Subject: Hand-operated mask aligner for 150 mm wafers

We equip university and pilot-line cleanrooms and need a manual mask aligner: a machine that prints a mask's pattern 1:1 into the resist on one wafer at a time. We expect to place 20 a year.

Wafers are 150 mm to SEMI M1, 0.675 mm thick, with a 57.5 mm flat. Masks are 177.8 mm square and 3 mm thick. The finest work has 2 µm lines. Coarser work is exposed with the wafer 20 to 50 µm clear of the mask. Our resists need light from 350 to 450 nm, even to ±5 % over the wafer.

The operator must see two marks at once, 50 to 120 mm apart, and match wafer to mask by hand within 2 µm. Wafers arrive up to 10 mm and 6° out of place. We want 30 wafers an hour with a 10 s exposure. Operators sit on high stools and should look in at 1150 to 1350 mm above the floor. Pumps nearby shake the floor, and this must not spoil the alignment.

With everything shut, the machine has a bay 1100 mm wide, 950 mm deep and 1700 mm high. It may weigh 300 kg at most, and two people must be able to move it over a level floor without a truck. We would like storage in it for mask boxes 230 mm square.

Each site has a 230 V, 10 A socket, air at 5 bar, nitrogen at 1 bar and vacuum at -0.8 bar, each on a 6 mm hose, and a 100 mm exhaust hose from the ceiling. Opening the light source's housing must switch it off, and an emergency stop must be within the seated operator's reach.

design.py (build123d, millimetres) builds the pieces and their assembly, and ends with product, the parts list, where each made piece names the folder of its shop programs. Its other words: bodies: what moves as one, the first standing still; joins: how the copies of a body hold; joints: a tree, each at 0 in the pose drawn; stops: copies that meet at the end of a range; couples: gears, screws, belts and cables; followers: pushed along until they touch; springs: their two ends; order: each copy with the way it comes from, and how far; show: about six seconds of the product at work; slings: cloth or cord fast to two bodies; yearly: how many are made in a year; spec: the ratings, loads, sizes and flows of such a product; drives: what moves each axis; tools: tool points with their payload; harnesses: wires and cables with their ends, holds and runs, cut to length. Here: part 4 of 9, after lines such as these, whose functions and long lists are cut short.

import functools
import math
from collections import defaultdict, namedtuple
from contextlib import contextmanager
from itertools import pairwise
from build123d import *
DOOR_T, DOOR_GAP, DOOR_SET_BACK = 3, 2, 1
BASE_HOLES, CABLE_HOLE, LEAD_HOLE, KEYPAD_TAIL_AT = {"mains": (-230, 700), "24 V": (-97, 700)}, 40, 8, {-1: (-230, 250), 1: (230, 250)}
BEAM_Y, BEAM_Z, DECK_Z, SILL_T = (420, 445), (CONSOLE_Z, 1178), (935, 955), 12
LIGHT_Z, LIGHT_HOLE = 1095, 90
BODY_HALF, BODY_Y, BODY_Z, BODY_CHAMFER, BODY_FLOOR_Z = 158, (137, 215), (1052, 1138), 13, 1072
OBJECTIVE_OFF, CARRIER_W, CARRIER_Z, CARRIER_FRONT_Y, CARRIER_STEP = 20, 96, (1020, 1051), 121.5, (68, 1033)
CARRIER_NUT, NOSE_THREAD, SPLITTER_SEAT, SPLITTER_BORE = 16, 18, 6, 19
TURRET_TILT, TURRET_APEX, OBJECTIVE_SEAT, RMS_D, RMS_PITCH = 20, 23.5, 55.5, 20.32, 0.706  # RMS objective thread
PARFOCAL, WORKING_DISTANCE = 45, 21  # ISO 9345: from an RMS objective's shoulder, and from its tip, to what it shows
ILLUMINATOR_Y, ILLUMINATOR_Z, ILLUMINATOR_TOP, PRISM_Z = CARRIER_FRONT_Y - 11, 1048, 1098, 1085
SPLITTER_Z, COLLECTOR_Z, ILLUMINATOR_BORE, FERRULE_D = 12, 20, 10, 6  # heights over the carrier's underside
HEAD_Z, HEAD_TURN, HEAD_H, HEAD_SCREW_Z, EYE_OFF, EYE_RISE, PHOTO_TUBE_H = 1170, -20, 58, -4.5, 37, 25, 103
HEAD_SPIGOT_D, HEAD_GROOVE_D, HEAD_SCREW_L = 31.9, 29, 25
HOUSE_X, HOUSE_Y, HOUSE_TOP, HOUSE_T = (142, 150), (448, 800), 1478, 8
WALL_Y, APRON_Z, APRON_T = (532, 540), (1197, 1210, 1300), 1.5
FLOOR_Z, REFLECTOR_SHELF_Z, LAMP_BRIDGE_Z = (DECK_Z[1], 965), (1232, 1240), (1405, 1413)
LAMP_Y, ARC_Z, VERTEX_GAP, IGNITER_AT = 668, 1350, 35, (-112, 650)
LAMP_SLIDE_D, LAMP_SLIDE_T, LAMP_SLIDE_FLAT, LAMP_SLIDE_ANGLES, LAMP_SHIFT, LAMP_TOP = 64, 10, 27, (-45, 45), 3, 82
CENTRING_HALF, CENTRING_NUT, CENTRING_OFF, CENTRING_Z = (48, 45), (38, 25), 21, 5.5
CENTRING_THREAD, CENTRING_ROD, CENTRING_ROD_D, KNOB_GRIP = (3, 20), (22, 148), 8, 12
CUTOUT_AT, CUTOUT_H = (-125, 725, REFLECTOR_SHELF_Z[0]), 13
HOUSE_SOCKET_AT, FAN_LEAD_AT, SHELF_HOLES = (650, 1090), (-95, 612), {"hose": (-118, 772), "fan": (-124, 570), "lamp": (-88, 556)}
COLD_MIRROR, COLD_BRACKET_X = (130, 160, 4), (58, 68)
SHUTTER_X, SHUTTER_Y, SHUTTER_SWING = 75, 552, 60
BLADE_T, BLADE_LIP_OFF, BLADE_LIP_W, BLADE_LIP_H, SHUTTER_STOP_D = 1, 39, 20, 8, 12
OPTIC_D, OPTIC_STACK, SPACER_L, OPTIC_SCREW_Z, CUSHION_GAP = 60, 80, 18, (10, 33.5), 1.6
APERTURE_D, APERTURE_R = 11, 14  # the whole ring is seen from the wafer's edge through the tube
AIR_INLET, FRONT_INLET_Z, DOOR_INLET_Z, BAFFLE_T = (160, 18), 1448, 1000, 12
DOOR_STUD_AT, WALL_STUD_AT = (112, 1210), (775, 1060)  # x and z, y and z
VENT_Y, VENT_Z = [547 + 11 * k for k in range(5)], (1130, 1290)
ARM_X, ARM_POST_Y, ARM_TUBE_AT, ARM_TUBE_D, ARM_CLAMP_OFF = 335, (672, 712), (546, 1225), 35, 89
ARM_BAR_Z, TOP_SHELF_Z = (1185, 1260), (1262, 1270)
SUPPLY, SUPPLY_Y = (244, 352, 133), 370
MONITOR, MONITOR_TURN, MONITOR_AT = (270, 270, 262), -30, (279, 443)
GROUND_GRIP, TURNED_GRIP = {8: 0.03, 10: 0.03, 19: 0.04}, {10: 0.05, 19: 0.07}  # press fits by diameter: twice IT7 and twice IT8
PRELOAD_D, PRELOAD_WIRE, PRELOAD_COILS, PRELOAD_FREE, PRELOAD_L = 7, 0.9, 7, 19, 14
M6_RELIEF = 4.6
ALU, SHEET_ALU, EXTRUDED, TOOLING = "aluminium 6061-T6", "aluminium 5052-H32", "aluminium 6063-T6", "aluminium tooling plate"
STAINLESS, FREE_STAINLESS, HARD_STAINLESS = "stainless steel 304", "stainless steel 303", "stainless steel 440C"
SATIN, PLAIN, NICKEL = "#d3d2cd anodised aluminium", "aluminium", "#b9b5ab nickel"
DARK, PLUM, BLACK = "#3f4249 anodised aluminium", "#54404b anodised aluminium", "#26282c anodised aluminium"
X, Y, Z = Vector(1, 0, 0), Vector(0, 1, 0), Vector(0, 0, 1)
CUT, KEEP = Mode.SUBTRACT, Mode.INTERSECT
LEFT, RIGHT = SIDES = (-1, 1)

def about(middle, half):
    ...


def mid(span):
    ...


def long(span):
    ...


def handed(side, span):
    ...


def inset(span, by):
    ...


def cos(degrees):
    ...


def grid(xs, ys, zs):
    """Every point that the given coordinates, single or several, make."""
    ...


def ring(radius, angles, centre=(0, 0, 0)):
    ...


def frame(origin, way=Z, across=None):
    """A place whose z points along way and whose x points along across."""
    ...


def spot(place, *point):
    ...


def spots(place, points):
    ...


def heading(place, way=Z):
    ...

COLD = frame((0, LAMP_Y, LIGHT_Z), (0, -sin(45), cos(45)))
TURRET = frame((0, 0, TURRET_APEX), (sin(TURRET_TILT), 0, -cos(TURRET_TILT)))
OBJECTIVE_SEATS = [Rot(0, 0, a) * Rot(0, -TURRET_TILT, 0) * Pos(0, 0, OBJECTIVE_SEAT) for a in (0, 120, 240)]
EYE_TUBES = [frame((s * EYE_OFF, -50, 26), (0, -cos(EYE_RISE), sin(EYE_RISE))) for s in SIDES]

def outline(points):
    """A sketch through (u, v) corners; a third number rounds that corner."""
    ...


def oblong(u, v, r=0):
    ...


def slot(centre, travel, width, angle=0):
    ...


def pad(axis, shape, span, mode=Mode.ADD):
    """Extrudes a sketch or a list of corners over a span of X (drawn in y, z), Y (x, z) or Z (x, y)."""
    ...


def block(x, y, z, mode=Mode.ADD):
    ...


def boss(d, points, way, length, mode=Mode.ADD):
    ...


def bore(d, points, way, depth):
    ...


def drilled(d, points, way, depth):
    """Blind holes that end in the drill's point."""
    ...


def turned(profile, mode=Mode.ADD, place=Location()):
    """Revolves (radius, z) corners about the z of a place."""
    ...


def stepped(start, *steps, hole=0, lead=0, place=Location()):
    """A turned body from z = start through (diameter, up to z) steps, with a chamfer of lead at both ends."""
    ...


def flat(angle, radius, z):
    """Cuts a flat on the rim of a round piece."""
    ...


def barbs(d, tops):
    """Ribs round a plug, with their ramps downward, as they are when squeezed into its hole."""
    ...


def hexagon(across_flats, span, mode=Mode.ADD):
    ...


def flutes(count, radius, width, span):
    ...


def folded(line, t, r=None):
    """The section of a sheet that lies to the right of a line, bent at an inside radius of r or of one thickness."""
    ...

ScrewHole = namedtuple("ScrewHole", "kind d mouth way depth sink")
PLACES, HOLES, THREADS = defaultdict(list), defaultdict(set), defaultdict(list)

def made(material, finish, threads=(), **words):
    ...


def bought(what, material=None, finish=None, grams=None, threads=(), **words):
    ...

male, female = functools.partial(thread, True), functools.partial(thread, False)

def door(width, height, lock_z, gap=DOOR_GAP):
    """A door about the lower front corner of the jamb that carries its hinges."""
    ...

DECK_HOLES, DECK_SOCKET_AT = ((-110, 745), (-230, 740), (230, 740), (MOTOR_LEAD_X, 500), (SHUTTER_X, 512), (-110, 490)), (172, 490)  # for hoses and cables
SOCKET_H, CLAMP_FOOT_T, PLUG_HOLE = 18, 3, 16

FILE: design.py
@made(ALU, SATIN)
def make_illuminator_block():
    h = ILLUMINATOR_Z - CARRIER_Z[0]
    with BuildPart() as p:
        pad(Z, [(-13, 11), (-13, -11, 3), (13, -11, 3), (13, 11)], (0, h))
        bore(ILLUMINATOR_BORE, (0, 0, 0), Z, h)
        bore(8, (0, 0, SPLITTER_Z), Y, 11)
    return p.part


@bought("rod mirror 10, 45 degrees, aluminised", "glass", "chrome", 2.4)
def make_rod_mirror():  # turns the light from the guide toward the beam splitter
    reach = ILLUMINATOR_BORE
    with BuildPart() as p:
        stepped(0, (ILLUMINATOR_BORE - 0.05, SPLITTER_Z + reach))
        pad(X, [(-reach, SPLITTER_Z + reach), (reach, SPLITTER_Z - reach), (reach, SPLITTER_Z + reach)], about(0, reach), CUT)
    return p.part


@bought("collector lens 8, f 15, in a cell 10 x 5", "glass", "clear", 0.8)
def make_collector_lens():
    r = (ILLUMINATOR_BORE - 0.05) / 2
    with BuildPart() as p:
        with BuildSketch(Plane.XZ):
            with BuildLine():
                Polyline((4, 1), (4, 2.5), (r, 2.5), (r, 0), (0, 0), (0, 1.5))
                TangentArc((0, 1.5), (4, 1), tangent=X)
            make_face()
            mirror(about=Plane.XZ)
        revolve(axis=Axis.Z)
    return p.part


@made(ALU, SATIN)
def make_illuminator_tube():
    h, spigot = ILLUMINATOR_TOP - ILLUMINATOR_Z, (ILLUMINATOR_BORE + TURNED_GRIP[ILLUMINATOR_BORE]) / 2
    with BuildPart() as p:
        turned([(FERRULE_D / 2, -5), (spigot, -5), (spigot, 0), (9, 0), (9, 26), (12, 27), (12, 39), (9, 41), (9, h - 1), (8, h), (FERRULE_D / 2, h)])
    return p.part


@bought("knurled pin screw M3 x 8, head 7 x 24", FREE_STAINLESS, "stainless steel", 5, [male(3, 0, -8)])
def make_collector_screw():
    with BuildPart() as p:
        stepped(-8, (3, 1), (5, 14), (7, 25))
    return p.part


@bought("knurled pin screw M3 x 6, head 5 x 14", FREE_STAINLESS, "stainless steel", 2.5, [male(3, 0, -6)])
def make_fibre_screw():  # clamps the light guide's ferrule
    with BuildPart() as p:
        stepped(-6, (3, 1), (5, 15))
    return p.part


NOSEPIECE = "revolving nosepiece for three RMS objectives, with detent"


@bought(NOSEPIECE, "brass", "black paint", 120, [male(NOSE_THREAD, 0, 5, 1)])
def make_nosepiece():
    with BuildPart() as p:
        turned([(0, 24), (20, 24), (33, 35, 6), (33, 40.95), (0, 40.95)], place=TURRET)
        boss(30, (0, 0, 0), -Z, 14)
        block(about(0, 60), about(0, 60), (0, 30), CUT)
        stepped(40, (8, 50), place=TURRET)
        boss(NOSE_THREAD, (0, 0, 0), Z, 5)
        bore(13, (0, 0, 5), -Z, 40)
    return p.part


@bought(NOSEPIECE, "brass", "satin chrome", 110, [female(RMS_D, seat.position, spot(seat, 0, 0, -5), RMS_PITCH) for seat in OBJECTIVE_SEATS])
def make_turret():
    with BuildPart() as p:
        turned([(4.05, 41), (35, 41), (35, 46.5), (6, 57), (0, 57), (0, 50.05), (4.05, 50.05)])
        for seat in OBJECTIVE_SEATS:
            bore(25, seat.position, heading(seat), 5)
            bore(RMS_D, seat.position, -heading(seat), 5)
            bore(13, seat.position, -heading(seat), 20)
    return p.part


@bought(f"microscope objective, infinity-corrected, RMS, parfocal {PARFOCAL}, working distance {WORKING_DISTANCE}", "brass", "chrome", 70, [male(RMS_D, 0, -4, RMS_PITCH)])
def make_objective():  # each turret has a 5x, a 10x and a 20x, which are drawn alike
    tip = PARFOCAL - WORKING_DISTANCE
    with BuildPart() as p:
        turned([(0, -4), (RMS_D / 2, -4), (RMS_D / 2, 0), (12, 0), (12, 7), (11.3, 7), (11.3, tip - 4), (8, tip), (5, tip), (5, tip - 1), (0, tip - 1)])
    return p.part


@made(ALU, BLACK)
def make_scope_neck():
    with BuildPart() as p:
        stepped(0, (58, HEAD_Z - 11 - BODY_Z[1]), hole=24)
    return p.part


@made(ALU, SATIN, [female(4, *grid((16, 30), 0, HEAD_SCREW_Z))])
def make_head_ring():
    with BuildPart() as p:
        turned([(12, -11), (41, -11), (42, -10), (42, -1), (41, 0), (16, 0), (16, -9.5), (12, -9.5)])
        bore(4, (0, 0, HEAD_SCREW_Z), X, 42)
        drilled(4.5, (42, 0, HEAD_SCREW_Z), -X, 12)
    return p.part


@bought(f"ISO4026 M4x{HEAD_SCREW_L}")
def make_head_screw():
    with BuildPart() as p:
        stepped(-HEAD_SCREW_L, (4, 0))
        hexagon(2, (-2.3, 0), CUT)
    return p.part


HEAD = "trinocular microscope head with two 10x eyepieces and C-mount tube"


@bought(HEAD, "die-cast aluminium", "#33373f paint", 1500, [male(25.4, HEAD_H + PHOTO_TUBE_H, HEAD_H + PHOTO_TUBE_H + 4, 0.794)])
def make_viewing_head():
    with BuildPart() as p:
        with BuildSketch():
            RectangleRounded(74, 78, 8)
        with BuildSketch(Plane.XY.offset(HEAD_H)):
            RectangleRounded(86, 92, 8)
        loft()
        stepped(-9, (HEAD_SPIGOT_D, HEAD_SCREW_Z - 2.2), (HEAD_GROOVE_D, HEAD_SCREW_Z + 2.2), (HEAD_SPIGOT_D, 0), hole=22)  # the set screw enters the groove
        stepped(HEAD_H, (70, HEAD_H + 51), (48, HEAD_H + 83), (30, HEAD_H + PHOTO_TUBE_H), (25.4, HEAD_H + PHOTO_TUBE_H + 4))
        with Locations(Pos(EYE_OFF, 0, 0) * EYE_TUBES[0]):
            block(about(0, EYE_OFF), about(0, 17), (-20, 50))
        for tube in EYE_TUBES:
            turned([(0, -12), (24, -12, 5), (24, 66, 4), (18, 72), (18, 92), (19.5, 92), (19.5, 104), (15, 106), (15, 124), (17.5, 125), (17.5, 149, 2), (11, 149), (11, 144), (0, 144)], place=tube)
    return p.part


@bought(HEAD, "glass", "#7a5f66 chrome", 3)
def make_eye_lens():
    with BuildPart() as p:
        stepped(144, (21.9, 146))
    return p.part


CAMERA = "monochrome camera, C-mount, 24 V 3 W"
CAMERA_H, CAMERA_PLUG_X, CAMERA_PLUG_H = 60, 13, 26


@bought(CAMERA, ALU, "#55585e paint", 170, [female(25.4, 0, 5, 0.794)])
def make_camera():
    with BuildPart() as p:
        pad(Z, oblong(about(0, 26), about(0, 15), 2), (0, CAMERA_H))
        bore(25.4, (0, 0, 0), Z, 5)
        bore(3, grid(about(0, 18), -15, (6, CAMERA_H - 6)), Y, 1)
    return p.part


@bought(CAMERA, "brass", "nickel", 12)
def make_camera_socket():
    with BuildPart() as p:
        stepped(0, (11, 5), (14.5, 18), (10, CAMERA_PLUG_H))
    return p.part


LIGHT_PORT_X, LIGHT_PORT_Z, LIGHT_PORT_L = 58, 1154, 14


@bought("fibre light source, two ports, yellow filter, 24 V 20 W", ALU, BLACK, 350)
def make_light_source():
    with BuildPart() as p:
        block(about(0, LIGHT_PORT_X + 10), (0, 24), (-100, 10))
        boss(14, grid(about(0, LIGHT_PORT_X), 0, 0), -Y, LIGHT_PORT_L)
        with Locations((0, 24, -60)), GridLocations(8, 1, 11, 1):
            Box(4, 12, 80, mode=CUT)
    return p.part


# ---------------------------------------------------------------- Lamp house

REBATE, REBATE_Y = 4, (HOUSE_Y[1] - 7, HOUSE_Y[1])  # the door lies in it and lets no light out
HOUSE_INSIDE_Y = (WALL_Y[1], REBATE_Y[0])
LID_Z = (HOUSE_TOP - HOUSE_T, HOUSE_TOP)
LAMP_DOOR = (2 * HOUSE_X[0], LID_Z[0] - FLOOR_Z[0], 335)

# A spring holds the lamp's slide against two spindles; each bears on a flat at 45 degrees, and so sets the arc along one diagonal.
LAMP_SEAT = Pos(0, LAMP_Y, LAMP_BRIDGE_Z[1])
CENTRING_TIPS = grid((LAMP_SLIDE_FLAT + M6_RELIEF / 2) / cos(45) - CENTRING_OFF, about(0, CENTRING_OFF), CENTRING_Z)
CENTRING_SPRING = frame((2 - LAMP_SLIDE_D / 2, 0, LAMP_SLIDE_T / 2), -X)


def house_side(side):
    x = handed(side, HOUSE_X)
    pad(X, [(HOUSE_Y[0], FLOOR_Z[0]), (HOUSE_Y[1], FLOOR_Z[0]), (HOUSE_Y[1], HOUSE_TOP), (WALL_Y[0], HOUSE_TOP), (WALL_Y[0], APRON_Z[2], 4), (HOUSE_Y[0], APRON_Z[1])], x)
    block((x[0], x[0] + side * REBATE), REBATE_Y, (FLOOR_Z[0], HOUSE_TOP), CUT)
    for y in VENT_Y:  # cooling grooves
        pad(X, slot((y, mid(VENT_Z)), long(VENT_Z), 6, 90), (x[1], x[1] - side * 3), CUT)


@bought("circular panel socket M23, 4 + 4 pins, 28 A, M25 x 1.5", "brass", "nickel", 60, [male(25, 0, -HOUSE_T, 1.5)])
def make_house_socket():
    with BuildPart() as p:
        hexagon(30, (0, 5))
        stepped(-HOUSE_T, (25, 0), (23, SOCKET_H))
    return p.part


@made(ALU, DARK, [female(25, *grid(handed(LEFT, HOUSE_X), *HOUSE_SOCKET_AT), 1.5)])
def make_house_side_left():
    with BuildPart() as p:
        house_side(LEFT)
        bore(25, (-HOUSE_X[1], *HOUSE_SOCKET_AT), X, HOUSE_T)
        pad(X, slot((HOUSE_Y[1] - 24, FLOOR_Z[0] + LAMP_DOOR[2]), 50, 6, 90), (-HOUSE_X[0], -HOUSE_X[0] - 6.5), CUT)  # takes the lock's cam
    return p.part


@made(ALU, DARK)
def make_house_side_right():
    with BuildPart() as p:
        house_side(RIGHT)
        bore(CENTRING_ROD_D + 0.2, spots(LAMP_SEAT, CENTRING_TIPS), X, HOUSE_X[1])
    return p.part


@made(ALU, BLACK)
def make_house_floor():
    with BuildPart() as p:
        block(about(0, HOUSE_X[0]), HOUSE_INSIDE_Y, FLOOR_Z)
        bore(CABLE_HOLE, (*DECK_HOLES[0], FLOOR_Z[0]), Z, long(FLOOR_Z))
    return p.part


@made(ALU, "#5d6066 anodised aluminium")
def make_house_front():
    with BuildPart() as p:
        block(about(0, HOUSE_X[0]), WALL_Y, (FLOOR_Z[0], HOUSE_TOP))
        bore(OPTIC_D - 8, (0, WALL_Y[0], LIGHT_Z), Y, HOUSE_T)
        bore(12.1, (SHUTTER_X, WALL_Y[0], LIGHT_Z), Y, HOUSE_T)
        pad(Y, slot((0, FRONT_INLET_Z), *AIR_INLET), WALL_Y, CUT)
    return p.part


@made(ALU, DARK)
def make_inlet_baffle():  # lets air in and no light out
    with BuildPart() as p:
        pad(Y, oblong(about(0, 104), (-24, 20), 3), (-BAFFLE_T, 0))
        pad(Y, oblong(about(0, 91), (-38, 12), 6), (3 - BAFFLE_T, 0), CUT)
    return p.part


APRON_LINE = [(HOUSE_Y[0], APRON_Z[0]), (HOUSE_Y[0], APRON_Z[1]), (WALL_Y[0], APRON_Z[2]), (WALL_Y[0], APRON_Z[2] - 50)]
APRON_NUTS, CLINCH_HOLE = grid(about(0, 125), WALL_Y[0] - APRON_T, APRON_Z[2] - 42), 4.2


@made("steel DC01", "#666c78 paint")
def make_house_apron():
    with BuildPart() as p:
        pad(X, folded(APRON_LINE, APRON_T), about(0, HOUSE_X[0] - 0.2))
        bore(CLINCH_HOLE, APRON_NUTS, Y, APRON_T)
    return p.part

@bought("CLINCH M3")
def make_clinch_nut():
    with BuildPart() as p:
        stepped(-0.9, (CLINCH_HOLE, 0), (6.3, 1.5), hole=3)
    return p.part


@made(ALU, DARK)
def make_house_lid():
    with BuildPart() as p:
        block(about(0, HOUSE_X[0]), (WALL_Y[1], HOUSE_Y[1]), LID_Z)
        block(about(0, HOUSE_X[0]), REBATE_Y, (LID_Z[0], LID_Z[0] + REBATE), CUT)
        bore(LEAD_HOLE, (*FAN_LEAD_AT, HOUSE_TOP), -Z, HOUSE_T)
        with BuildSketch(Plane.XY.offset(LID_Z[0])):
            with Locations((0, LAMP_Y)), GridLocations(12, 1, 7, 1):
                SlotOverall(80, 8, rotation=90)
        extrude(amount=HOUSE_T, mode=CUT)
    return p.part


@made(SHEET_ALU, DARK)
def make_lamp_door():
    with BuildPart() as p:
        door(*LAMP_DOOR, DOOR_GAP - REBATE)
        pad(Y, slot((HOUSE_X[0], DOOR_INLET_Z - FLOOR_Z[0]), *AIR_INLET), (0, DOOR_SET_BACK + DOOR_T), CUT)  # its air sweeps the heat sink and rises through the reflector
        bore(5, (HOUSE_X[0] - DOOR_STUD_AT[0], DOOR_SET_BACK, DOOR_STUD_AT[1] - FLOOR_Z[0]), Y, DOOR_T)
    return p.part


FAN, FAN_H, FAN_HOLES, GUARD_T = 120, 25, 105, 1


@bought("fan 120 x 25, 24 V 5 W", "PBT-GF30", "black plastic", 160)
def make_fan():
    with BuildPart() as p:
        pad(Z, oblong(about(0, FAN / 2), about(0, FAN / 2), 6), (0, FAN_H))
        bore(FAN - 5, (0, 0, 0), Z, FAN_H)
        boss(42, (0, 0, 2), Z, FAN_H - 2)
        with Locations((0, 0, FAN_H - 1.5)), PolarLocations(39, 4, 45):
            Box(40, 5, 3)
        with Locations((0, 0, 11)), PolarLocations(37, 7):
            Box(36, 24, 1.5, rotation=(35, 0, 0))
    return p.part


@made(STAINLESS, "stainless steel")
def make_fan_guard():
    with BuildPart() as p:
        with BuildSketch() as slots:
            with GridLocations(10, 1, 9, 1):
                Rectangle(8, FAN)
            Circle(FAN / 2 - 6, mode=KEEP)
        pad(Z, oblong(about(0, FAN / 2), about(0, FAN / 2), 6), (0, GUARD_T))
        pad(Z, slots.sketch, (0, GUARD_T), CUT)
    return p.part


@made(ALU, DARK)
def make_exhaust_collar():  # takes a 100 mm exhaust hose
    with BuildPart() as p:
        pad(Z, oblong(about(0, FAN / 2), about(0, FAN / 2), 6), (0, 4))
        boss(99, (0, 0, 4), Z, 24)
        bore(94, (0, 0, 0), Z, 28)
    return p.part


# The reflector's foci are the arc and the fly's eye.
FOCAL_HALF = (ARC_Z - LIGHT_Z + LAMP_Y - WALL_Y[0]) / 2
ELLIPSE_A = FOCAL_HALF + VERTEX_GAP
ELLIPSE_B = math.sqrt(ELLIPSE_A**2 - FOCAL_HALF**2)
REFLECTOR_T, REFLECTOR_RIM_R, REFLECTOR_HOLE = 1.5, 124, 52


@made("aluminium 1050-H14", "polished aluminium")
def make_reflector():  # spun and polished, not electroformed
    centre = (0, ARC_Z - FOCAL_HALF - REFLECTOR_SHELF_Z[1])
    with BuildPart() as p:
        with BuildSketch(Plane.XZ) as wall:
            with Locations(centre):
                Ellipse(ELLIPSE_B + REFLECTOR_T, ELLIPSE_A + REFLECTOR_T)
            Rectangle(REFLECTOR_RIM_R, REFLECTOR_T, align=Align.MIN)
            with Locations(centre):
                Ellipse(ELLIPSE_B, ELLIPSE_A, mode=CUT)
            with Locations((REFLECTOR_HOLE / 2, 0)):
                Rectangle(REFLECTOR_RIM_R, ELLIPSE_A, align=Align.MIN, mode=KEEP)
            for z, radius in ((0, 3 * REFLECTOR_T), (REFLECTOR_T, 2 * REFLECTOR_T)):
                fillet(wall.vertices().filter_by_position(Axis.Y, z - 0.1, z + 0.1).sort_by(Axis.X)[0], radius)
        revolve(axis=Axis.Z)
    return p.part


@made(ALU, BLACK)
def make_reflector_shelf():
    with BuildPart() as p:
        block(about(0, HOUSE_X[0]), HOUSE_INSIDE_Y, REFLECTOR_SHELF_Z)
        bore(226, (0, LAMP_Y, REFLECTOR_SHELF_Z[0]), Z, HOUSE_T)
        bore(20, [(*at, REFLECTOR_SHELF_Z[0]) for at in SHELF_HOLES.values()], Z, HOUSE_T)
    return p.part


COOLING_JET = Vector(0, LAMP_Y + 45, mid(LAMP_BRIDGE_Z))


@made(ALU, BLACK)
def make_lamp_bridge():
    with BuildPart() as p:
        block(about(0, HOUSE_X[0]), about(LAMP_Y, COOLING_JET.Y - LAMP_Y), LAMP_BRIDGE_Z)
        bore(48, (0, LAMP_Y, LAMP_BRIDGE_Z[0]), Z, HOUSE_T)
        bore(2.5, COOLING_JET, -Y, COOLING_JET.Y - LAMP_Y)  # blows nitrogen on the lamp's base
    return p.part


@made("PEEK", "#b9a582 plastic", [female(30, 0, LAMP_SLIDE_T, 1.5)])
def make_lamp_slide():  # insulates the lamp
    with BuildPart() as p:
        stepped(0, (LAMP_SLIDE_D, LAMP_SLIDE_T), hole=30)
        for angle in LAMP_SLIDE_ANGLES:
            flat(angle, LAMP_SLIDE_FLAT, (0, LAMP_SLIDE_T))
        bore(PRELOAD_D + 0.2, CENTRING_SPRING.position, -X, PRELOAD_L)
    return p.part


@made(ALU, BLACK, [female(6, *grid(CENTRING_NUT, tip.Y, tip.Z)) for tip in CENTRING_TIPS])
def make_centring_ring():  # keeps the slide down and is the nut of both spindles
    room, spring_x = (0, LAMP_SLIDE_T + 0.1), spot(CENTRING_SPRING, 0, 0, PRELOAD_L).X
    with BuildPart() as p:
        pad(Z, oblong(*(about(0, half) for half in CENTRING_HALF), 6), (0, LAMP_SLIDE_T + 4))
        bore(54, (0, 0, 0), Z, LAMP_SLIDE_T + 4)
        bore(LAMP_SLIDE_D + 2 * LAMP_SHIFT, (0, 0, 0), Z, long(room))
        pad(Z, oblong((spring_x, 0), about(0, PRELOAD_D), 3.2), room, CUT)
        bore(6, CENTRING_TIPS, X, CENTRING_HALF[0])
        drilled(CENTRING_ROD_D + 0.2, [(CENTRING_HALF[0], tip.Y, tip.Z) for tip in CENTRING_TIPS], -X, CENTRING_HALF[0] - CENTRING_NUT[0])
    return p.part


@made(FREE_STAINLESS, "stainless steel", [male(6, *CENTRING_THREAD)])
def make_centring_spindle():  # reaches out through the right wall, so that the arc is centred while it burns
    with BuildPart() as p:
        stepped(0, (M6_RELIEF, CENTRING_THREAD[0]), (6, CENTRING_THREAD[1]), (M6_RELIEF, CENTRING_ROD[0]), (CENTRING_ROD_D, CENTRING_ROD[1]))
        chamfer(p.edges().sort_by(Axis.Z)[-1], 0.5)
        Sphere(M6_RELIEF / 2)
    return p.part


@bought("collet clamp knob 28 for an 8 mm shaft", "PA6", "black plastic", 14)
def make_centring_knob():
    with BuildPart() as p:
        turned([(CENTRING_ROD_D / 2, 0), (14, 0), (14, 18, 2), (0, 18), (0, KNOB_GRIP), (CENTRING_ROD_D / 2, KNOB_GRIP)])
        flutes(18, 14.5, 2.5, (3, 18))
    return p.part


SOCKET_SEAT, SOCKET_THREAD, SOCKET_GROOVES, SOCKET_TOP = ARC_Z + LAMP_TOP - LAMP_BRIDGE_Z[1], (-4, 21), [(z, z + 4) for z in (27, 34)], 44


@made("brass C360", "nickel", [male(30, *SOCKET_THREAD, 1.5), female(8, SOCKET_SEAT, SOCKET_TOP)])
def make_lamp_socket():  # its thread sets the arc's height, its fins cool the base
    with BuildPart() as p:
        stepped(SOCKET_THREAD[0], (30, SOCKET_THREAD[1] + 3), (50, SOCKET_TOP), hole=8)
        bore(23, (0, 0, SOCKET_SEAT), -Z, SOCKET_SEAT - SOCKET_THREAD[0])
        for z in SOCKET_GROOVES:
            turned(oblong((15, 25), z), CUT)
    return p.part


@bought("slotted lock nut KM6, M30 x 1.5", STAINLESS, "stainless steel", 43, [female(30, 0, 7, 1.5)])
def make_socket_nut():  # DIN 981
    with BuildPart() as p:
        turned([(15, 0), (19, 0), (22.5, 2), (22.5, 7), (15, 7)])
        with PolarLocations(22.5, 4):
            Box(4, 5, 14, mode=CUT)
    return p.part


LAMP = "mercury short arc lamp 1000 W, 38 V 26 A"


@bought(LAMP, "quartz glass", "clear", 90)
def make_lamp_bulb():
    with BuildPart() as p:
        turned([(0, -58), (7, -58), (7, -28, 8), (22, 0, 24), (7, 28, 8), (7, 58), (0, 58)])
    return p.part


@bought(LAMP, "brass", "nickel", 35, [male(8, LAMP_TOP, LAMP_TOP + 16)])
def make_lamp_base():
    with BuildPart() as p:
        stepped(58, (20, LAMP_TOP), (8, LAMP_TOP + 16))
    return p.part


TERMINAL_GROOVES, TERMINAL_H = [(z, z + 3) for z in (2, 7)], 22


@made("brass C360", "nickel", [female(8, 0, TERMINAL_H)])
def make_lamp_terminal():  # a finned nut on the lower base, which hangs free and takes the igniter's pulse
    with BuildPart() as p:
        stepped(0, (28, TERMINAL_H), hole=8)
        for z in TERMINAL_GROOVES:
            turned(oblong((8, 14), z), CUT)
    return p.part


def cold_bracket(side):
    w, length, t = COLD_MIRROR
    low, high = spots(COLD, grid(0, about(0, length / 2 + 18), 0))
    pad(X, [(low.Y, FLOOR_Z[1]), (high.Y + 12, FLOOR_Z[1]), (high.Y + 12, high.Z), (high.Y, high.Z), (low.Y, low.Z)], handed(side, COLD_BRACKET_X))
    with Locations(COLD):
        Box(w + 0.2, length + 0.2, t, align=(Align.CENTER, Align.CENTER, Align.MAX), mode=CUT)
    bore(5, spots(COLD, grid(0, about(0, length / 2 - 1.5), -t)), X * side, w / 2 + 0.1)


@made(ALU, BLACK)
def make_cold_bracket_left():
    with BuildPart() as p:
        cold_bracket(LEFT)
    return p.part


@made(ALU, BLACK)
def make_cold_bracket_right():
    with BuildPart() as p:
        cold_bracket(RIGHT)
    return p.part


@bought("cold light mirror 130 x 160 x 4, reflects 350 to 450 nm", "borosilicate glass 3.3", "#8f9be0 chrome", 185)
def make_cold_mirror():
    with BuildPart() as p:
        Box(*COLD_MIRROR, align=(Align.CENTER, Align.CENTER, Align.MAX))
    return p.part


@made(EXTRUDED, BLACK)
def make_heat_sink():  # takes the heat that passes the cold mirror
    with BuildPart() as p:
        block(about(0, 55), about(0, 70), (0, 6))
        with Locations((0, 0, 18)), GridLocations(11, 1, 8, 1):
            Box(3, 140, 24)
    return p.part


@bought("lamp igniter 30 kV, 30 A", "PBT-GF30", "black plastic", 700)
def make_igniter():
    with BuildPart() as p:
        block(about(0, 24), about(0, 70), (0, 3))
        pad(Z, oblong(about(0, 24), about(0, 56), 4), (3, 62))
        boss(14, grid(0, about(0, 34), 62), Z, 12)
    return p.part


@bought("door interlock switch, plunger with 4 mm overtravel, 2 NO, 230 V 4 A", "PA6", "red plastic", 40)
def make_door_switch():
    with BuildPart() as p:
        block(about(0, 12), (-46, -6), (0, 16))
        boss(7, (0, -6, 8), Y, 6)
    return p.part


@bought("thermal cut-out 110 C, 1 NC, hand reset, M4 stud, 250 V 10 A", "porcelain", "white plastic", 9, [male(4, 0, -6)])
def make_thermal_cutout():  # puts the lamp out if its cooling fails
    with BuildPart() as p:
        stepped(-6, (4, 0), (16, CUTOUT_H))
        hexagon(17, (0, 4))
    return p.part


@made(ALU, BLACK, [female(4, *grid(0, (OPTIC_D / 2, 35), z)) for z in OPTIC_SCREW_Z])
def make_optics_tube():
    with BuildPart() as p:
        stepped(0, (96, 6), (70, OPTIC_STACK + 4), hole=OPTIC_D - 4)
        bore(OPTIC_D + 0.1, (0, 0, 0), Z, OPTIC_STACK + CUSHION_GAP)
        bore(4, grid(0, 0, OPTIC_SCREW_Z), Y, OPTIC_D)
    return p.part


@bought("ORING 56x2")
def make_optics_cushion():
    with BuildPart() as p:
        Torus(OPTIC_D / 2 - 1, 1)
    return p.part


@made(ALU, BLACK)
def make_optics_spacer():
    with BuildPart() as p:
        stepped(0, (OPTIC_D, SPACER_L), hole=OPTIC_D - 5)
    return p.part


@bought("fly's eye integrator 60 x 14, 37 lenses, fused silica", "quartz glass", "clear", 80)
def make_integrator():
    with BuildPart() as p:
        stepped(0, (OPTIC_D, 14))
        cells = [Vector(7 * (i + j / 2), 7 * j * cos(30), 14) for i in range(-3, 4) for j in range(-3, 4) if abs(i + j) <= 3]
        boss(6.6, cells, Z, 1)
    return p.part


@bought("condenser lens 60, fused silica", "quartz glass", "clear", 50)
def make_condenser():
    with BuildPart() as p:
        with BuildSketch(Plane.XZ):
            with BuildLine():
                Polyline((0, 12), (0, 0), (OPTIC_D / 2, 0), (OPTIC_D / 2, 6), (OPTIC_D / 2 - 3, 6))
                TangentArc((0, 12), (OPTIC_D / 2 - 3, 6), tangent=(1, 0))
            make_face()
        revolve(axis=Axis.Z)
    return p.part


@made(SHEET_ALU, BLACK)
def make_aperture_plate():  # a ring of sources that lessens diffraction
    with BuildPart() as p:
        stepped(0, (OPTIC_D, 3), hole=APERTURE_D)
        bore(APERTURE_D, ring(APERTURE_R, range(0, 360, 60)), Z, 3)
    return p.part


@bought("band filter 60 x 3, 350 to 450 nm", "quartz glass", "clear", 19)
def make_filter_glass():
    with BuildPart() as p:
        stepped(0, (OPTIC_D, 3))
    return p.part


ACTUATOR = "rotary vane air actuator size 15, spring return, 90 degrees, 4 mm push-in, 0.3 N m at 5 bar"
ACTUATOR_PORT = (0, 27, -20)


@bought(ACTUATOR, ALU, PLAIN, 60)
def make_shutter_actuator():
    with BuildPart() as p:
        stepped(-28, (34, 0), (12, 3))
        boss(9, ACTUATOR_PORT, -Y, 12)
        bore(5.1, (0, 0, 3), -Z, 23)
    return p.part


@bought(ACTUATOR, STAINLESS, "ground steel", 6)
def make_shutter_shaft():
    with BuildPart() as p:
        stepped(-19.95, (5, SHUTTER_Y - WALL_Y[0]))
        block((2, 3), about(0, 3), (9, 30), CUT)
    return p.part


@made(ALU, BLACK, [female(4, *grid((2.5, 12), 0, -5))])
def make_shutter_hub():
    with BuildPart() as p:
        stepped(-10, (24, 0), hole=5)
        bore(4, (0, 0, -5), X, 12)
    return p.part


@bought("ISO4026 M4x8")
def make_set_screw():
    with BuildPart() as p:
        stepped(-8, (4, 0))
        hexagon(2, (-2.3, 0), CUT)
    return p.part


BLADE_LINE = [(-BLADE_LIP_OFF, -BLADE_LIP_H), (-BLADE_LIP_OFF, BLADE_T), (BLADE_LIP_OFF, BLADE_T), (BLADE_LIP_OFF, -BLADE_LIP_H)]


@made(STAINLESS, "stainless steel")
def make_shutter_blade():  # its lips meet the stops near its centre of percussion, which spares the actuator
    with BuildPart() as p:
        with BuildSketch():
            SlotCenterPoint((-SHUTTER_X / 2, 0), (0, 0), 26)
            with Locations((-SHUTTER_X, 0)):
                Circle(36)
        extrude(amount=BLADE_T)
        pad(X, folded(BLADE_LINE, BLADE_T), about(-SHUTTER_X, BLADE_LIP_W / 2))
    return p.part


@bought("stop buffer pin 12 x 12, FKM sleeve on a steel core, M4 stud", "rubber FKM", "black rubber", 5, [male(4, 0, -6)])
def make_shutter_stop():
    with BuildPart() as p:
        stepped(-6, (4, 0), (SHUTTER_STOP_D, SHUTTER_Y - WALL_Y[1]))
    return p.part


# ---------------------------------------------------------------- Arms, lamp supply and monitor


@made(ALU, SATIN)
def make_arm_post():
    with BuildPart() as p:
        pad(Z, oblong(about(ARM_X, 20), ARM_POST_Y, 3), (DECK_Z[1], ARM_BAR_Z[1]))
        with Locations(grid(about(ARM_X, 20), mid(ARM_POST_Y), mid((DECK_Z[1], ARM_BAR_Z[1])))):
            Box(4, 8, ARM_BAR_Z[1] - DECK_Z[1], mode=CUT)
    return p.part


CLAMP_HALF, CLAMP_SCREW_OFF, SHELF_BOLT_OFF, SLIT = 27, 26, 37, 2


@made(ALU, SATIN)
def make_arm():
    y, z = ARM_TUBE_AT
    with BuildPart() as p:
        block(about(ARM_X, 22.5), (y - CLAMP_HALF, ARM_POST_Y[0]), ARM_BAR_Z)
        bore(ARM_TUBE_D, (ARM_X - 25, y, z), X, 50)
        block(about(ARM_X, 25), about(y, SLIT / 2), (z, ARM_BAR_Z[1]), CUT)
        with Locations(grid([ARM_X + off for off in (-17, -9, 9, 17)], y - CLAMP_HALF, mid(ARM_BAR_Z))):
            Box(2.5, 1.6, long(ARM_BAR_Z), mode=CUT)
    return p.part


@made(STAINLESS, "stainless steel")
def make_arm_tube():
    with BuildPart() as p:
        stepped(-ARM_CLAMP_OFF - 16, (ARM_TUBE_D, ARM_CLAMP_OFF + 16), hole=ARM_TUBE_D - 4)
    return p.part


@bought("ribbed tube plug 35 x 2", "LDPE", "black plastic", 5)
def make_tube_plug():
    with BuildPart() as p:
        turned([(0, -12), (ARM_TUBE_D / 2 - 2.8, -12), (ARM_TUBE_D / 2 - 2.8, 0), (ARM_TUBE_D / 2, 0), (ARM_TUBE_D / 2, 4, 2), (0, 4)])
        barbs(ARM_TUBE_D - 4 + 0.09, (-9, -5.5, -2))
    return p.part


@made(ALU, SATIN)
def make_shelf_clamp():
    top = TOP_SHELF_Z[0] - ARM_TUBE_AT[1]
    half = [(CLAMP_HALF - 6, -34), (CLAMP_HALF - 6, -19), (CLAMP_HALF - 2, -12), (CLAMP_HALF - 2, top - 8, 4), (44, top - 8), (44, top)]
    with BuildPart() as p:
        pad(X, half + [(-c[0], *c[1:]) for c in reversed(half)], about(0, 12.5))
        bore(ARM_TUBE_D, (-15, 0, 0), X, 30)
        block(about(0, 15), about(0, SLIT / 2), (-34, 0), CUT)
    return p.part


@made(ALU, SATIN)
def make_supply_shelf():
    with BuildPart() as p:
        pad(Z, oblong(about(0, SUPPLY[0] / 2 + 1), (-2, SUPPLY[1] + 3), 3), (-long(TOP_SHELF_Z), 0))
        bore(FOOT_D + 1, SUPPLY_FEET, Z, FOOT_SINK)
    return p.part


@made(ALU, SATIN)
def make_monitor_shelf():
    with BuildPart() as p:
        pad(Z, oblong(about(0, MONITOR[0] / 2), (0, MONITOR[1] - 20), 3), (-long(TOP_SHELF_Z), 0))
        bore(FOOT_D + 1, MONITOR_FEET, Z, FOOT_SINK)
    return p.part


# The supply and the monitor stand on their shelves with the middle of their fronts over the origin.
LAMP_SUPPLY = "arc lamp power supply 230 V 1000 W, constant intensity"
FOOT_D, FOOT_H, FOOT_SINK = 20, 4, 3  # the feet stand in pockets, so that neither unit can slide off
SUPPLY_FEET, MONITOR_FEET = grid(about(0, 100), (30, 320), -FOOT_SINK), grid(about(0, 105), (20, 225), -FOOT_SINK)
SUPPLY_KEYS = {21: grid((-66, -44, -22, 10), 43, 0) + grid(66, 67, 0), 45: grid(38, 55, 0)}  # by their heights


@bought(LAMP_SUPPLY, "steel DC01", "#d6d5cb paint", 8500)
def make_lamp_supply():
    w, d, h = SUPPLY
    z = (FOOT_H, FOOT_H + h)
    with BuildPart() as p:
        pad(Y, oblong(about(0, w / 2 - 1), inset(z, 1), 6), (2, d - 2))
        for y in ((0, 20), (d - 20, d)):
            pad(Y, oblong(about(0, w / 2), z, 7), y)
        pad(Y, oblong(about(0, w / 2 - 6), inset(z, 6), 2), (0, 3), CUT)
        boss(FOOT_D, SUPPLY_FEET, Z, FOOT_SINK + FOOT_H + 1)
        for side in SIDES:
            block(handed(side, (w / 2 - 6, w / 2)), (21, d - 26), about(mid(z), 17), CUT)
            bore(7, grid(side * w / 2, (57, 289), about(mid(z), 33)), X * -side, 2)
            with Locations([(side * (w / 2 - 6), 30 + 15 * k + 7 * (row % 2), mid(z) + 6 * (row - 2)) for row in range(5) for k in range(4 - row % 2)]):
                Box(12, 11, 3, mode=CUT)
    return p.part


def key_mat(mode=Mode.ADD):
    """Five keys and a rocker, which stand through the supply's front from a mat behind it."""
    block((-80, 77), (2.5, 3), (28, 83), mode)
    with BuildSketch() as keys:
        for height, points in SUPPLY_KEYS.items():
            with Locations(points):
                RectangleRounded(15, height, 1.5)
    pad(Y, keys.sketch, (0.5, 2.5), mode)


@bought(LAMP_SUPPLY, SHEET_ALU, "#e9edf0 paint", 120)
def make_lamp_supply_front():
    w, _, h = SUPPLY
    with BuildPart() as p:
        pad(Y, oblong(about(0, w / 2 - 6.5), (FOOT_H + 6.5, FOOT_H + h - 6.5), 2), (1.5, 3))
        boss(7, grid(about(0, 108), 1.5, (25, 123)), -Y, 2)
        key_mat(CUT)
    return p.part


@bought(LAMP_SUPPLY, "acrylic", "#5e5263 plastic", 10)
def make_lamp_supply_display():
    with BuildPart() as p:
        block((-76, 17), (0.5, 1.5), (57, 111))
    return p.part


@bought(LAMP_SUPPLY, "PET", "#f5df2a plastic", 12)
def make_lamp_supply_keys():
    with BuildPart() as p:
        key_mat()
    return p.part


@bought(LAMP_SUPPLY, "PA6", "#33383d plastic", 6)
def make_lamp_supply_switch():
    with BuildPart() as p:
        block(about(0, 11), (-0.5, 1.5), about(0, 10))
        pad(X, [(-0.5, -7), (-4, -7), (-1.5, 0), (-1, 7), (-0.5, 7)], about(0, 8))
    return p.part


VIDEO_MONITOR = "monochrome video monitor 10 inch with a camera outlet, 230 V 30 W"
SCREEN_X, SCREEN_Z = about(0, 110), (78, 246)


@bought(VIDEO_MONITOR, "steel DC01", "#d9d6c6 paint", 4200)
def make_monitor():
    w, d, h = MONITOR
    z = (FOOT_H + 3, FOOT_H + 3 + h)
    with BuildPart() as p:
        pad(Y, oblong(about(0, w / 2), z, 5), (0, d - 30))
        pad(Y, oblong(about(0, w / 2 - 50), inset(z, 45), 12), (d - 30, d))
        boss(FOOT_D, MONITOR_FEET, Z, FOOT_SINK + z[0])
        loft([Plane.XZ.offset(-y) * outline(oblong(inset(SCREEN_X, -grow), inset(SCREEN_Z, -grow), 8)) for y, grow in ((0, 14), (14, 0))], mode=CUT)
        pad(Y, oblong(about(0, w / 2 - 4), (z[0] + 5, 59), 2), (0, 4), CUT)  # the controls lie sunk under the screen
        block(about(-94, 10), (4, 7), about(35, 10), CUT)
        block(about(-94, 8), (1, 7), about(35, 8))
        block(about(-54, 2), (1, 4), about(35, 9))
        boss(9, grid((-23, -4, 15), 4, 37), -Y, 11)
    return p.part


@bought(VIDEO_MONITOR, "glass", "#8b9695 plastic", 2300)
def make_monitor_screen():
    with BuildPart() as p:
        pad(Y, oblong(SCREEN_X, SCREEN_Z, 14), (8, 14))
        chamfer(p.faces().sort_by(Axis.Y)[0].edges(), 4)
    return p.part


# ---------------------------------------------------------------- Putting together

BODIES = defaultdict(list, frame=[])
JOINS, JOINTS, STOPS, COUPLES, FOLLOWERS, SPRINGS, DRIVES, ORDER = [], [], [], [], [], [], [], []
SLINGS, HARNESSES, PORTS, HOLDS = [], [], {}, {}
HERE = Location()
benches, carriers = [ORDER], ["frame"]


def xyz(vector):
    return [round(v, 5) + 0 for v in Vector(vector)]


def kind_of(copy):
    return copy.rpartition("-")[0]


def place_of(copy):
    return PLACES[kind_of(copy)][int(copy.rpartition("-")[2]) - 1]


def new(name, place=HERE, body=None):
    """One more copy of a piece, on the body in hand."""
    PLACES[name].append(place if isinstance(place, Location) else Pos(Vector(place)))
    copy = f"{name}-{len(PLACES[name])}"
    BODIES[body or carriers[-1]].append(copy)
    return copy


def step(copies, way=Z, travel=400):
    benches[-1].append({"put": list(copies), "from": xyz(way), "travel": travel} if benches[-1] else {"put": list(copies)})
    return copies


def put(name, place=HERE, way=Z, travel=400, body=None):
    return step([new(name, place, body)], way, travel)[0]


def put_all(name, places, way=Z, travel=400):
    return step([new(name, place) for place in places], way, travel)


def across(side, span):
    """Moves a piece that is drawn over a span on the right to the given side."""
    return Pos((side - 1) * mid(span), 0, 0)


@contextmanager
def on(body):
    carriers.append(body)
    yield
    carriers.pop()


@contextmanager
def aside(name, way=Z, travel=800):
    """What is put within is built on the bench, and then goes in as one."""
    benches.append([])
    yield
    steps = benches.pop()
    first = not benches[-1]
    benches[-1] += [{"group": name, "steps": steps}, {"put": ["@" + name]} if first else {"put": ["@" + name], "from": xyz(way), "travel": travel}]


def join(how, one, *others):
    JOINS.extend([other, one, how] for other in others)


def joint(name, kind, parent, at, axis, span=None, moves=None, **words):
    JOINTS.append({"name": name, "type": kind, "on": parent, "moves": moves or name, "at": xyz(at), "axis": xyz(axis), **({"range": span} if span else {}), **words})


def stops(name, span, *pairs):
    STOPS.extend({"joint": name, "at": at, "between": list(pair)} for at, pair in zip(span, pairs * 2))


def hole(copy, kind, d, mouth, way, depth, sink=0):
    back = place_of(copy).inverse()
    HOLES[kind_of(copy)].add(ScrewHole(kind, d, tuple(round(v, 3) + 0 for v in spot(back, Vector(mouth))), tuple(xyz(heading(back, way))), round(depth, 2), sink))
